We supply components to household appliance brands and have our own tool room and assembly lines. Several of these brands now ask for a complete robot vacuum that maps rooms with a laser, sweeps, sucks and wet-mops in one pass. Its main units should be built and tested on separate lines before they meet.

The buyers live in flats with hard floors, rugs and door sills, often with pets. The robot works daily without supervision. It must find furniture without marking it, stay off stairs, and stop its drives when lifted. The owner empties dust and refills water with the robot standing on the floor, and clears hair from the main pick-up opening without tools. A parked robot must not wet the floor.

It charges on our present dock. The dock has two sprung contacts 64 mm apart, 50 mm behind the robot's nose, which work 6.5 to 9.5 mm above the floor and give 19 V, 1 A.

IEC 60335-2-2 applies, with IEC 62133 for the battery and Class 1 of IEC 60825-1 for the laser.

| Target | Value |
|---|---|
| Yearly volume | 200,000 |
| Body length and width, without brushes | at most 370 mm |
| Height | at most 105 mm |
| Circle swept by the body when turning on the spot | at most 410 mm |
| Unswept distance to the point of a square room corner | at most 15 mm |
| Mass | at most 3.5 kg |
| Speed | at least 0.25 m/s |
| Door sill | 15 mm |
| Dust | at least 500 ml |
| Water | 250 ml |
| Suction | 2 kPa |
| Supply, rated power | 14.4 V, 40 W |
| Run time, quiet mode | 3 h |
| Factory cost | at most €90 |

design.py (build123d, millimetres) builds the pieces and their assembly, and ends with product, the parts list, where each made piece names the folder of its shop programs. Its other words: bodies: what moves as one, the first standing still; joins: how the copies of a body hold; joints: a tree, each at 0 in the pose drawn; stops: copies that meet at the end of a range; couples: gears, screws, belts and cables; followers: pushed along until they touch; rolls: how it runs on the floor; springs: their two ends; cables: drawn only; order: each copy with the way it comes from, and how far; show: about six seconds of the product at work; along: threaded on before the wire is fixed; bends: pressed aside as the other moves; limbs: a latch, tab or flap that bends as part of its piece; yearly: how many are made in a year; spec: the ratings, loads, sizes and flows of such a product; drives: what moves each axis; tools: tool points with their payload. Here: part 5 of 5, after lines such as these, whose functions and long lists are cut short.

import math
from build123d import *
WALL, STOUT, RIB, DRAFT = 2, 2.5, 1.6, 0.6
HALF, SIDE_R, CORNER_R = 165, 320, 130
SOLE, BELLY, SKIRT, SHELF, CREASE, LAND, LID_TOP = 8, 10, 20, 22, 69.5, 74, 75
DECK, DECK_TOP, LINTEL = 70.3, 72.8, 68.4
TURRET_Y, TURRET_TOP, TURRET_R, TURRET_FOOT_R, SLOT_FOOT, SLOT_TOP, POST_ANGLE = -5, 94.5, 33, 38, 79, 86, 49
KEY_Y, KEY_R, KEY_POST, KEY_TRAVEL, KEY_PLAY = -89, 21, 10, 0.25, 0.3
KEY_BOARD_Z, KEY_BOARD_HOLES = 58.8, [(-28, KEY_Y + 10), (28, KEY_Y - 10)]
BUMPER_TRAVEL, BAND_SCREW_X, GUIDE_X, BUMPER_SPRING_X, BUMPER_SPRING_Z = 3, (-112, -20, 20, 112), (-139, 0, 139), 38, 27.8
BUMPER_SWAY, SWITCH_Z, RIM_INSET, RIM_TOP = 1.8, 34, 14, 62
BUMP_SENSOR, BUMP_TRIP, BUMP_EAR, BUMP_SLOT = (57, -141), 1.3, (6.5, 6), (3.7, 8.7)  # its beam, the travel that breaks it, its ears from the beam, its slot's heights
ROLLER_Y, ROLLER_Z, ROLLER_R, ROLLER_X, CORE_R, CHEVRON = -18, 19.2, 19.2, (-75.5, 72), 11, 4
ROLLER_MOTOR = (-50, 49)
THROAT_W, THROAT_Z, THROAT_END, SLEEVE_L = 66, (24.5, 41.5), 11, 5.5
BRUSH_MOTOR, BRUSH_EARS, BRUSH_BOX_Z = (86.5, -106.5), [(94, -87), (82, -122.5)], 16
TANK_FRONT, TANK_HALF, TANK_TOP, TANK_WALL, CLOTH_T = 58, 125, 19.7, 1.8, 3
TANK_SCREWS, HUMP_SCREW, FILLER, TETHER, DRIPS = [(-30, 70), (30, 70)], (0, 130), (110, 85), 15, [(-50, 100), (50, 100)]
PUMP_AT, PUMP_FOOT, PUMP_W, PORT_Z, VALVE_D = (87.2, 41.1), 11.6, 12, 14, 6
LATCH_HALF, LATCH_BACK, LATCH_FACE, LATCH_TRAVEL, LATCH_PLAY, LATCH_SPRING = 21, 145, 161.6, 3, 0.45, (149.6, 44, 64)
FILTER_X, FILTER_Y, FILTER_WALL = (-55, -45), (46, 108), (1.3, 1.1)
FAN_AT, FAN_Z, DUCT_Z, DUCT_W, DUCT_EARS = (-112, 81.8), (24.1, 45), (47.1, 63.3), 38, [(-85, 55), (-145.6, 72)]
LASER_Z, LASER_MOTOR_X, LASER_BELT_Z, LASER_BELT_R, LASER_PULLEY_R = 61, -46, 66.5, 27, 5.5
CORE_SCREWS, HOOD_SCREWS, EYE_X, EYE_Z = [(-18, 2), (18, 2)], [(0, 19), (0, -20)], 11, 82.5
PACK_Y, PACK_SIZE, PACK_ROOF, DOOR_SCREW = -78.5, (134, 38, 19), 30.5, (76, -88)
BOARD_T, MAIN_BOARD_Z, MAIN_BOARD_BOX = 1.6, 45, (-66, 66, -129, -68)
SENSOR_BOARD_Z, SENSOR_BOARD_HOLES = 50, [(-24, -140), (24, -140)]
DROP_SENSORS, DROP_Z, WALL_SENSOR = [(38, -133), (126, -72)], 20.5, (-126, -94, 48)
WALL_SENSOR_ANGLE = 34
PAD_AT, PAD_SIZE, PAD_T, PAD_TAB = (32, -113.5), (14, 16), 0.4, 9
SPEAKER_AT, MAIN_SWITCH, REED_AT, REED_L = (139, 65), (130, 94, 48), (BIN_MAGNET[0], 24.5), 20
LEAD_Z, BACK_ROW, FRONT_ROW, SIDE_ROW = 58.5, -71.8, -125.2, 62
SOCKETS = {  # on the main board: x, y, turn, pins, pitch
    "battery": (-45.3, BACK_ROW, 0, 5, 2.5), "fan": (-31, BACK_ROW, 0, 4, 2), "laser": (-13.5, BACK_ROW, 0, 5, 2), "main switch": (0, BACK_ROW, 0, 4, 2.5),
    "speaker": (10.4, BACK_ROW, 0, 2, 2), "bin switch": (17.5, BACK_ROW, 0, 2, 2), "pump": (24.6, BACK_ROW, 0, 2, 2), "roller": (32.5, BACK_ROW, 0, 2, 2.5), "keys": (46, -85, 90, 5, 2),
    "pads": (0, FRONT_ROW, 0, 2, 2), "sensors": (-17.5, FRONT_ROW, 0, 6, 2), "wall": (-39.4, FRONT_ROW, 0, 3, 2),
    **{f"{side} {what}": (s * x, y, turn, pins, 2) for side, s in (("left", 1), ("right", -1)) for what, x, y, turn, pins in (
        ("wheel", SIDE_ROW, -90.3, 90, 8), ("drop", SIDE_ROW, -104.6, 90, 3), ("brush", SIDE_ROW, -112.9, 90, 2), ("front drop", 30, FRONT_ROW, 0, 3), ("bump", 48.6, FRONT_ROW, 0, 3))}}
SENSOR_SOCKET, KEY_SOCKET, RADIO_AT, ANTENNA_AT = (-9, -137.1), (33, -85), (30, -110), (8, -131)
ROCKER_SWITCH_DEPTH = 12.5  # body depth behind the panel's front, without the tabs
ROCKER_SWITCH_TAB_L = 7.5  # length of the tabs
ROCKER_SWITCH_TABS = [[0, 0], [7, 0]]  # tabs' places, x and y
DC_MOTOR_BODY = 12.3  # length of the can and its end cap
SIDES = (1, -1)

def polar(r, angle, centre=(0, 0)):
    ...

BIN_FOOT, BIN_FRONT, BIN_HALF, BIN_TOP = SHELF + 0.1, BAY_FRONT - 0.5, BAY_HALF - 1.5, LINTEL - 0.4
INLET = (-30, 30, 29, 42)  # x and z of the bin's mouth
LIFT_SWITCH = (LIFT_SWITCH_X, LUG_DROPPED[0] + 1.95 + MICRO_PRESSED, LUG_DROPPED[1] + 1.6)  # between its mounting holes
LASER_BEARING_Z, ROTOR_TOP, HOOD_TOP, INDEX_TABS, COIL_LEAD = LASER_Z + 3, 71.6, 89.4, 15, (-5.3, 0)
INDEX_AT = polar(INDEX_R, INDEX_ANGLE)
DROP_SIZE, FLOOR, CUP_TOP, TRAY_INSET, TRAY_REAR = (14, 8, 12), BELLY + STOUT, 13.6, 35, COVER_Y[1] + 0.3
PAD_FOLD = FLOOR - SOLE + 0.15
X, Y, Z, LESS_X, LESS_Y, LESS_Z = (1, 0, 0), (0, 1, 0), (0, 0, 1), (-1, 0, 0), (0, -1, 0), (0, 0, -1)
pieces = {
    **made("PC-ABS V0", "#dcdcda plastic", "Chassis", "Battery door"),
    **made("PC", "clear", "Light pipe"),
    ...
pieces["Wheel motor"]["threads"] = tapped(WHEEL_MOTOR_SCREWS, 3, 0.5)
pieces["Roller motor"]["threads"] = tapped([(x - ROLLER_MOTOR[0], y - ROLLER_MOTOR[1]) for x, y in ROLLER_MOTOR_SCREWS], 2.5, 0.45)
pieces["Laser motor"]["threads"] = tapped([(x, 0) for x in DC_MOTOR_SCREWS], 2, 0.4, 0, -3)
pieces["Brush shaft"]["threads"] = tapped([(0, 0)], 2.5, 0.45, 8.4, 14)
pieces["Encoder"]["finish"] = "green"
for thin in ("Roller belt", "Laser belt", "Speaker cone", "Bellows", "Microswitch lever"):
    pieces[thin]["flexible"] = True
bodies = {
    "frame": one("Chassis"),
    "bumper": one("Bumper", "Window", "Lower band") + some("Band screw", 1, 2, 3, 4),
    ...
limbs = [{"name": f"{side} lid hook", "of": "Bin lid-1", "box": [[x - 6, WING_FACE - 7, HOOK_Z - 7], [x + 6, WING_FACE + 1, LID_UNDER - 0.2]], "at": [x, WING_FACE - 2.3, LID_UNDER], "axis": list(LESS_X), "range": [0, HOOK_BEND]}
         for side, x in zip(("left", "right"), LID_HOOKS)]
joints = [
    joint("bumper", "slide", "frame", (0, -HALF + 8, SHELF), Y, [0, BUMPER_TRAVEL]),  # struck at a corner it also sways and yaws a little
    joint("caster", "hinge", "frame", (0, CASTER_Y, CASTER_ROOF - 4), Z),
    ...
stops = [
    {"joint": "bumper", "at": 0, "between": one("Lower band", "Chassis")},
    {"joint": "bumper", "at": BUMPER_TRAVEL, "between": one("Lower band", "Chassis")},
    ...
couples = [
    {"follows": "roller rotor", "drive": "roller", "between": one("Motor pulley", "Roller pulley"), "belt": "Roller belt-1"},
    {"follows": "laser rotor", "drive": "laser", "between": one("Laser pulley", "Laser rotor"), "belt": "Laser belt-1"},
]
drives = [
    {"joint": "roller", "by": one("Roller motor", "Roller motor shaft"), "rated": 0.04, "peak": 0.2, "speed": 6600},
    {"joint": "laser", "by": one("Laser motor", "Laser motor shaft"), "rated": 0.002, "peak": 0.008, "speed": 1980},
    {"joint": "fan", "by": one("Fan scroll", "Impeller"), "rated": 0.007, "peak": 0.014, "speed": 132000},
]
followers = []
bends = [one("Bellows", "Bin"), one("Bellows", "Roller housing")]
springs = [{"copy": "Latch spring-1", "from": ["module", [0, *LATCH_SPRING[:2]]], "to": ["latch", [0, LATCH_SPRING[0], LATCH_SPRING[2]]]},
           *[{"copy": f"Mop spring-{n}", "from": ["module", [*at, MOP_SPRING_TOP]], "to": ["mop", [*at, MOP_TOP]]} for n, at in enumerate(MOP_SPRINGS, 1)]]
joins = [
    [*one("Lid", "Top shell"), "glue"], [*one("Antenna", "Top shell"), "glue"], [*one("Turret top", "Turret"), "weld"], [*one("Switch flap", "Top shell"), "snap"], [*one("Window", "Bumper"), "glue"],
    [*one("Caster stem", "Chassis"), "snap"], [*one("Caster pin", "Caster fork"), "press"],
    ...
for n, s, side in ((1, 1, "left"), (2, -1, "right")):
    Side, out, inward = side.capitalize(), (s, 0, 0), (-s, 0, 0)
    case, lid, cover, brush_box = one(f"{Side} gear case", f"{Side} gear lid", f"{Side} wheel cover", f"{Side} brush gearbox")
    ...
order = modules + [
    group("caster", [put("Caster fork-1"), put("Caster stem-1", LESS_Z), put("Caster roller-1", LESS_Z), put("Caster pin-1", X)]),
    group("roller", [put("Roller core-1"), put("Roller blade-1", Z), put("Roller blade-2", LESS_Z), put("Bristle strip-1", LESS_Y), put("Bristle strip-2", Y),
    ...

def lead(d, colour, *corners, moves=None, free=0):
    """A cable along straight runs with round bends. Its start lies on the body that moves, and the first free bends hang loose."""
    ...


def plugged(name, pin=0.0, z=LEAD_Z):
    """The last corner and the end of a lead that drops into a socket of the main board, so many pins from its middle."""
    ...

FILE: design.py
# Rails (all on the main board)
#   VBAT   14.4 V (12 to 16.8), 2.8 A at the rated 40 W: battery pack > 5 A fuse > 6 A main switch
#          each heavy lead of pack and switch is split over two pins of its plug, and drawn as one
#   +5V    1.5 A from VBAT by a step-down converter; +3V3, 0.1 A from it, always on: controller, gyro, keys
#   RUN5V  +5V behind a load switch, off in standby: laser core and motor, pump, amplifier
#   RUN3V3 0.7 A from RUN5V by a linear regulator: mapping and Wi-Fi computer, encoders, all optical sensors
#   DOCK   19 V, 1 A from the two charging pads > charger chip, 16.8 V and 0.9 A by itself > VBAT: a flat pack is charged, and the controller wakes
# Loads and inputs                     driver or input                       socket and cable
#   wheel motors, 0.2 A, held to 0.6 A   an H-bridge each, shorted to brake    "wheel", six cores with the Hall encoder (timer inputs)
#   lift switches                        inputs; they stop all drives          "wheel", two cores
#   roller motor, 0.7 A, 3 A stalled     low-side transistor and diode         "roller", two wires
#   side brush motors, 0.1 A each        low-side transistor and diode each    "brush", two wires each; crossed on the right motor, so the brushes turn opposite ways
#                                        these three have a shunt each, by which the controller cuts a stalled motor, and a resettable fuse
#                                        it also slows them until all loads together take 40 W
#   fan, 1.5 A, with its own driver      PWM output and speed input            "fan", four cores
#   air pump, 0.1 A                      low-side transistor and diode         "pump", two cores; pulsed for 1 to 3 ml of water a minute, only while driving
#   laser motor, 0.05 A                  low-side transistor, 60% of RUN5V     "laser", two wires
#   laser core, 0.12 A                   RUN5V and a serial input              "laser", three cores to the fixed coil; a link from the turning coil
#   index sensor                         the laser core                        a three-core link on the head
#   drop sensors (4), wall sensor        analogue inputs                       "drop", "front drop", "wall", three cores each
#   bump sensors, the bin's reed         inputs                                "bump", three cores each; "bin switch", two cores
#   sensor board, key board              inputs, and outputs for the lamps     "sensors", six cores; "keys", five cores
#   antenna                              the Wi-Fi computer                    its own coaxial plug and lead
#   speaker, 0.5 W                       bridge amplifier                      "speaker", two cores
# The leads to the top shell (keys, antenna) and to the pack lie in loops, so that these lift clear before they are unplugged.
# There is no stop button: the power key and the lift switches stop the drives, and the main switch cuts VBAT.
GAP_Y, WIRE_COLOURS, KEY_LEAD_Z, AERIAL_SOCKET = -131.5, ("red", "black"), KEY_BOARD_Z + BOARD_T + 1, (RADIO_AT[0] - 14, RADIO_AT[1] + 7)
ROLLER_TABS_X, LASER_TABS_Z, SWITCH_TABS_X = 33.7, LASER_Z - DC_MOTOR_BODY - 1.4, MAIN_SWITCH[0] - ROCKER_SWITCH_DEPTH - ROCKER_SWITCH_TAB_L
cables = [
    *[lead(d, colour, (26, BACK_ROW + y, BELLY + PACK_SIZE[2]), (21, BACK_ROW + y, PACK_ROOF + 2.5), (SOCKETS["battery"][0] + 2.5 * pin, BACK_ROW + y, PACK_ROOF + 2.5),
           (SOCKETS["battery"][0] + 2.5 * pin, BACK_ROW, MAIN_BOARD_Z)) for d, colour, y, pin in ((1.6, "red", -2, -1), (1, "white", 0, 0), (1.6, "black", 2, 1))],
    *[lead(1.8, "red", (SWITCH_TABS_X, MAIN_SWITCH[1] + tab, MAIN_SWITCH[2]), (95 - 2.5 * k, MAIN_SWITCH[1] + tab, MAIN_SWITCH[2]), (93 - 2.5 * k, 46, LEAD_Z), (93 - 2.5 * k, 19.5 + 2 * k, LEAD_Z),
           (1.25 - 2.5 * k, 2 * k - 31, LEAD_Z), *plugged("main switch", 0.5 - k)) for k, (tab, _) in enumerate(ROCKER_SWITCH_TABS)],
    lead(1.4, "black", (SPEAKER_AT[0], SPEAKER_AT[1] + 6.2, SHELF + 4.3), (SPEAKER_AT[0], SPEAKER_AT[1] + 6.2, 56), (95.5, 58, LEAD_Z), (95.5, 17, LEAD_Z), (10.4, -31, LEAD_Z), *plugged("speaker")),
    lead(1.4, "black", (*REED_AT, SWITCH_Z), (*REED_AT, 51), (13.6, -30, 51), (13.6, -44, LEAD_Z), *plugged("bin switch")),
    lead(1.4, "black", (PUMP_AT[0] - 4.5, PUMP_AT[1], PUMP_FOOT + 31), (PUMP_AT[0] - 4.5, PUMP_AT[1], 51), (PUMP_AT[0] - 4.5, 20, 51), (16.6, -33, 51), (16.6, -45, LEAD_Z), (16.6, -59, LEAD_Z), *plugged("pump")),
    lead(2.4, "black", (-94.8, 56.2, 36), (-94.8, 47, 36), (-92, 46, LEAD_Z), (-92, 22, LEAD_Z), (-56, -36, LEAD_Z), (-31, -45, LEAD_Z), *plugged("fan")),
    *[lead(1.4, colour, (ROLLER_TABS_X, ROLLER_MOTOR[0] + y, ROLLER_MOTOR[1]), (x, ROLLER_MOTOR[0] + y, ROLLER_MOTOR[1]), (x, ROLLER_MOTOR[0] + y, LEAD_Z), *plugged("roller", pin), moves="roller housing", free=2)
      for colour, x, y, pin in (("red", 29.2, -9.2, 0.5), ("black", 26.8, 9.2, -0.5))],
    lead(1.4, "grey", (COIL_LEAD[0], TURRET_Y, LASER_Z + WALL), (COIL_LEAD[0], TURRET_Y, 56), (-9.5, -45, LEAD_Z), *plugged("laser", 1)),
    *[lead(1, colour, (LASER_MOTOR_X + 1.2, TURRET_Y + y, LASER_TABS_Z), (x, TURRET_Y + y, LASER_TABS_Z), (to, -36, LEAD_Z), *plugged("laser", pin))
      for colour, x, y, to, pin in (("red", -30, -8, -15.5, -2), ("black", -24, 8, -13.5, -1))],
    *[{"d": 1.2, "finish": "grey rubber", "through": [["laser", [round(x, 2), round(TURRET_Y + y, 2), z], list(Z)] for z in (foot, EYE_Z - 5.2)]} for (x, y), foot in (((0, 1.8), ROTOR_TOP), (INDEX_AT, ROTOR_TOP - 1.8))],
    *[lead(1.2, colour, (KEY_SOCKET[0], KEY_SOCKET[1] + 2 * pin, KEY_LEAD_Z), (52 + pin, KEY_SOCKET[1] + 2 * pin, KEY_LEAD_Z), (52 + pin, -108 - pin, 64), (-5, -108 - pin, 64), (-5, -108 - pin, 55.5),
           (SOCKETS["keys"][0] + pin, -108 - pin, 55.5), *plugged("keys", 2 * pin, 55.5 + 2 * (pin > 0))) for pin, colour in zip((-1, 1), WIRE_COLOURS)],
    lead(1.1, "grey", (ANTENNA_AT[0] + 12, ANTENNA_AT[1], DECK - 1.2), (ANTENNA_AT[0] + 12, ANTENNA_AT[1], 64), (ANTENNA_AT[0] + 12, AERIAL_SOCKET[1], 64), (-30, AERIAL_SOCKET[1], 64), (-30, AERIAL_SOCKET[1], 56),
         (*AERIAL_SOCKET, 56), (*AERIAL_SOCKET, MAIN_BOARD_Z + BOARD_T)),
    *[lead(1.6, colour, *[(SENSOR_SOCKET[0] + 2 * pin, SENSOR_SOCKET[1], z) for z in (SENSOR_BOARD_Z + BOARD_T, 64)], *plugged("sensors", pin, 64)) for pin, colour in zip((-1.5, 1.5), WIRE_COLOURS)],
    lead(1.6, "grey", (*polar(-7.5, WALL_SENSOR_ANGLE, WALL_SENSOR[:2]), WALL_SENSOR[2] + 10), (*polar(-7.5, WALL_SENSOR_ANGLE, WALL_SENSOR[:2]), 63.5), *plugged("wall", 0, 63.5)),
]
for s, side, colour in zip(SIDES, ("left", "right"), WIRE_COLOURS):
    (front_x, _), (flank_x, flank_y), drop_top, tab_y = *DROP_SENSORS, DROP_Z + DROP_SIZE[2], PAD_AT[1] - PAD_SIZE[1] / 2 - 2.5
    cables += [
        lead(2.4, "black", (s * 95, -49, 36), (s * 95, -59.8, 36), (s * 97.5, -59.8, 62), (s * 97.5, -87, 62), *plugged(f"{side} wheel", 1, 62), moves=f"{side} arm", free=2),
        lead(1.4, "black", (s * (LIFT_SWITCH[0] + 5.3), LIFT_SWITCH[1] + 4, LIFT_SWITCH[2]), (s * 110.5, LIFT_SWITCH[1] + 4, LIFT_SWITCH[2]), (s * 110.5, -33, 64.5), (s * 101.5, -52, 63.5), (s * 101.5, -96, 63),
             *plugged(f"{side} wheel", -3, 63)),
        lead(1.6, "grey", (s * flank_x, flank_y, drop_top), (s * flank_x, flank_y, LEAD_Z), *plugged(f"{side} drop")),
        lead(1.6, "grey", (s * front_x, GAP_Y, drop_top), (s * front_x, GAP_Y, LEAD_Z), *plugged(f"{side} front drop")),
        lead(1.6, "grey", (s * BUMP_SENSOR[0], GAP_Y - 1.2, SWITCH_Z + sum(BUMP_SLOT)), (s * BUMP_SENSOR[0], GAP_Y - 1.2, LEAD_Z), *plugged(f"{side} bump")),
        lead(1.4, colour, (s * PAD_AT[0], tab_y, SOLE + PAD_FOLD + PAD_T), (s * PAD_AT[0], tab_y, 37), (s * 8, GAP_Y, 38), (s * 8, GAP_Y, LEAD_Z), *plugged("pads", s / 2)),
        *[lead(1.1, wire, *[(s * BRUSH_MOTOR[0], BRUSH_MOTOR[1] + 8 * s * k, z) for z in (BRUSH_BOX_Z + 34, run)], *plugged(f"{side} brush", k / 2, run))
          for k, wire, run in zip(SIDES, WIRE_COLOURS, (56, 57.5))],
    ]

product = {
    "name": "Laser-navigating robot vacuum and mop",
    "yearly": 200000,
    "pieces": pieces, "bodies": bodies, "joins": joins, "joints": joints, "stops": stops, "couples": couples, "followers": followers, "springs": springs, "drives": drives,
    "limbs": limbs, "bends": bends, "cables": cables, "order": order,
    "rolls": {"along": [0, -1, 0], "wheels": [["left wheel", "Tyre-1"], ["right wheel", "Tyre-2"], ["caster roller", "Caster roller-1"]]},
    "tools": [{"on": "Tank-1", "at": [0, 105, 14], "payload_kg": 0.25}],
    "show": [
        {"move": {"power key": KEY_TRAVEL}, "seconds": 0.3},
        {"move": {"power key": 0, "laser": 360, "fan": 720}, "seconds": 0.7},
        {"move": {"roll": 300, "laser": 1800, "fan": 5400, "roller": 2160, "left brush": 1080, "right brush": 1080}, "seconds": 3, "steady": True},
        {"move": {"bumper": BUMPER_TRAVEL, "laser": 1980, "left brush": 1200, "right brush": 1200}, "seconds": 0.3, "steady": True},
        {"move": {"bumper": 0, "roll": 180, "laser": 2520, "fan": 7200, "roller": 2880, "left brush": 1800, "right brush": 1800}, "seconds": 1.4, "steady": True},
        {"move": {"latch": LATCH_TRAVEL}, "seconds": 0.3},
        {"move": {"module": 100}, "seconds": 1},
    ],
    # 40 W is the rating, to which the controller holds the total; the 3 hours need a quiet mode of 16 W from the pack's 48 Wh, which is in doubt
    "spec": {"size": [2 * HALF, None, TURRET_TOP], "grams": 3000, "volts": 14.4, "watts": 40, "run_hours": 3, "flows": [
        {"of": "air", "bar": 0.02, "in": [0, ROLLER_Y + ROLLER_R + 2, sum(THROAT_Z) / 2], "out": [0, BIN_FRONT + 1.5, sum(INLET[2:]) / 2], "bore": 10},  # roller to the bin's flap
        {"of": "air", "bar": 0.02, "in": [FILTER_X[0] - 6, FAN_AT[1], sum(DUCT_Z) / 2], "out": [*FAN_AT, FAN_Z[1] - 1], "bore": 10},  # filter to fan
        {"of": "water", "bar": 0.02, "in": [PUMP_AT[0], TANK_FRONT + 6, PORT_Z], "out": [*DRIPS[0], PORT_Z], "bore": 4}]},  # air port to outlet
}
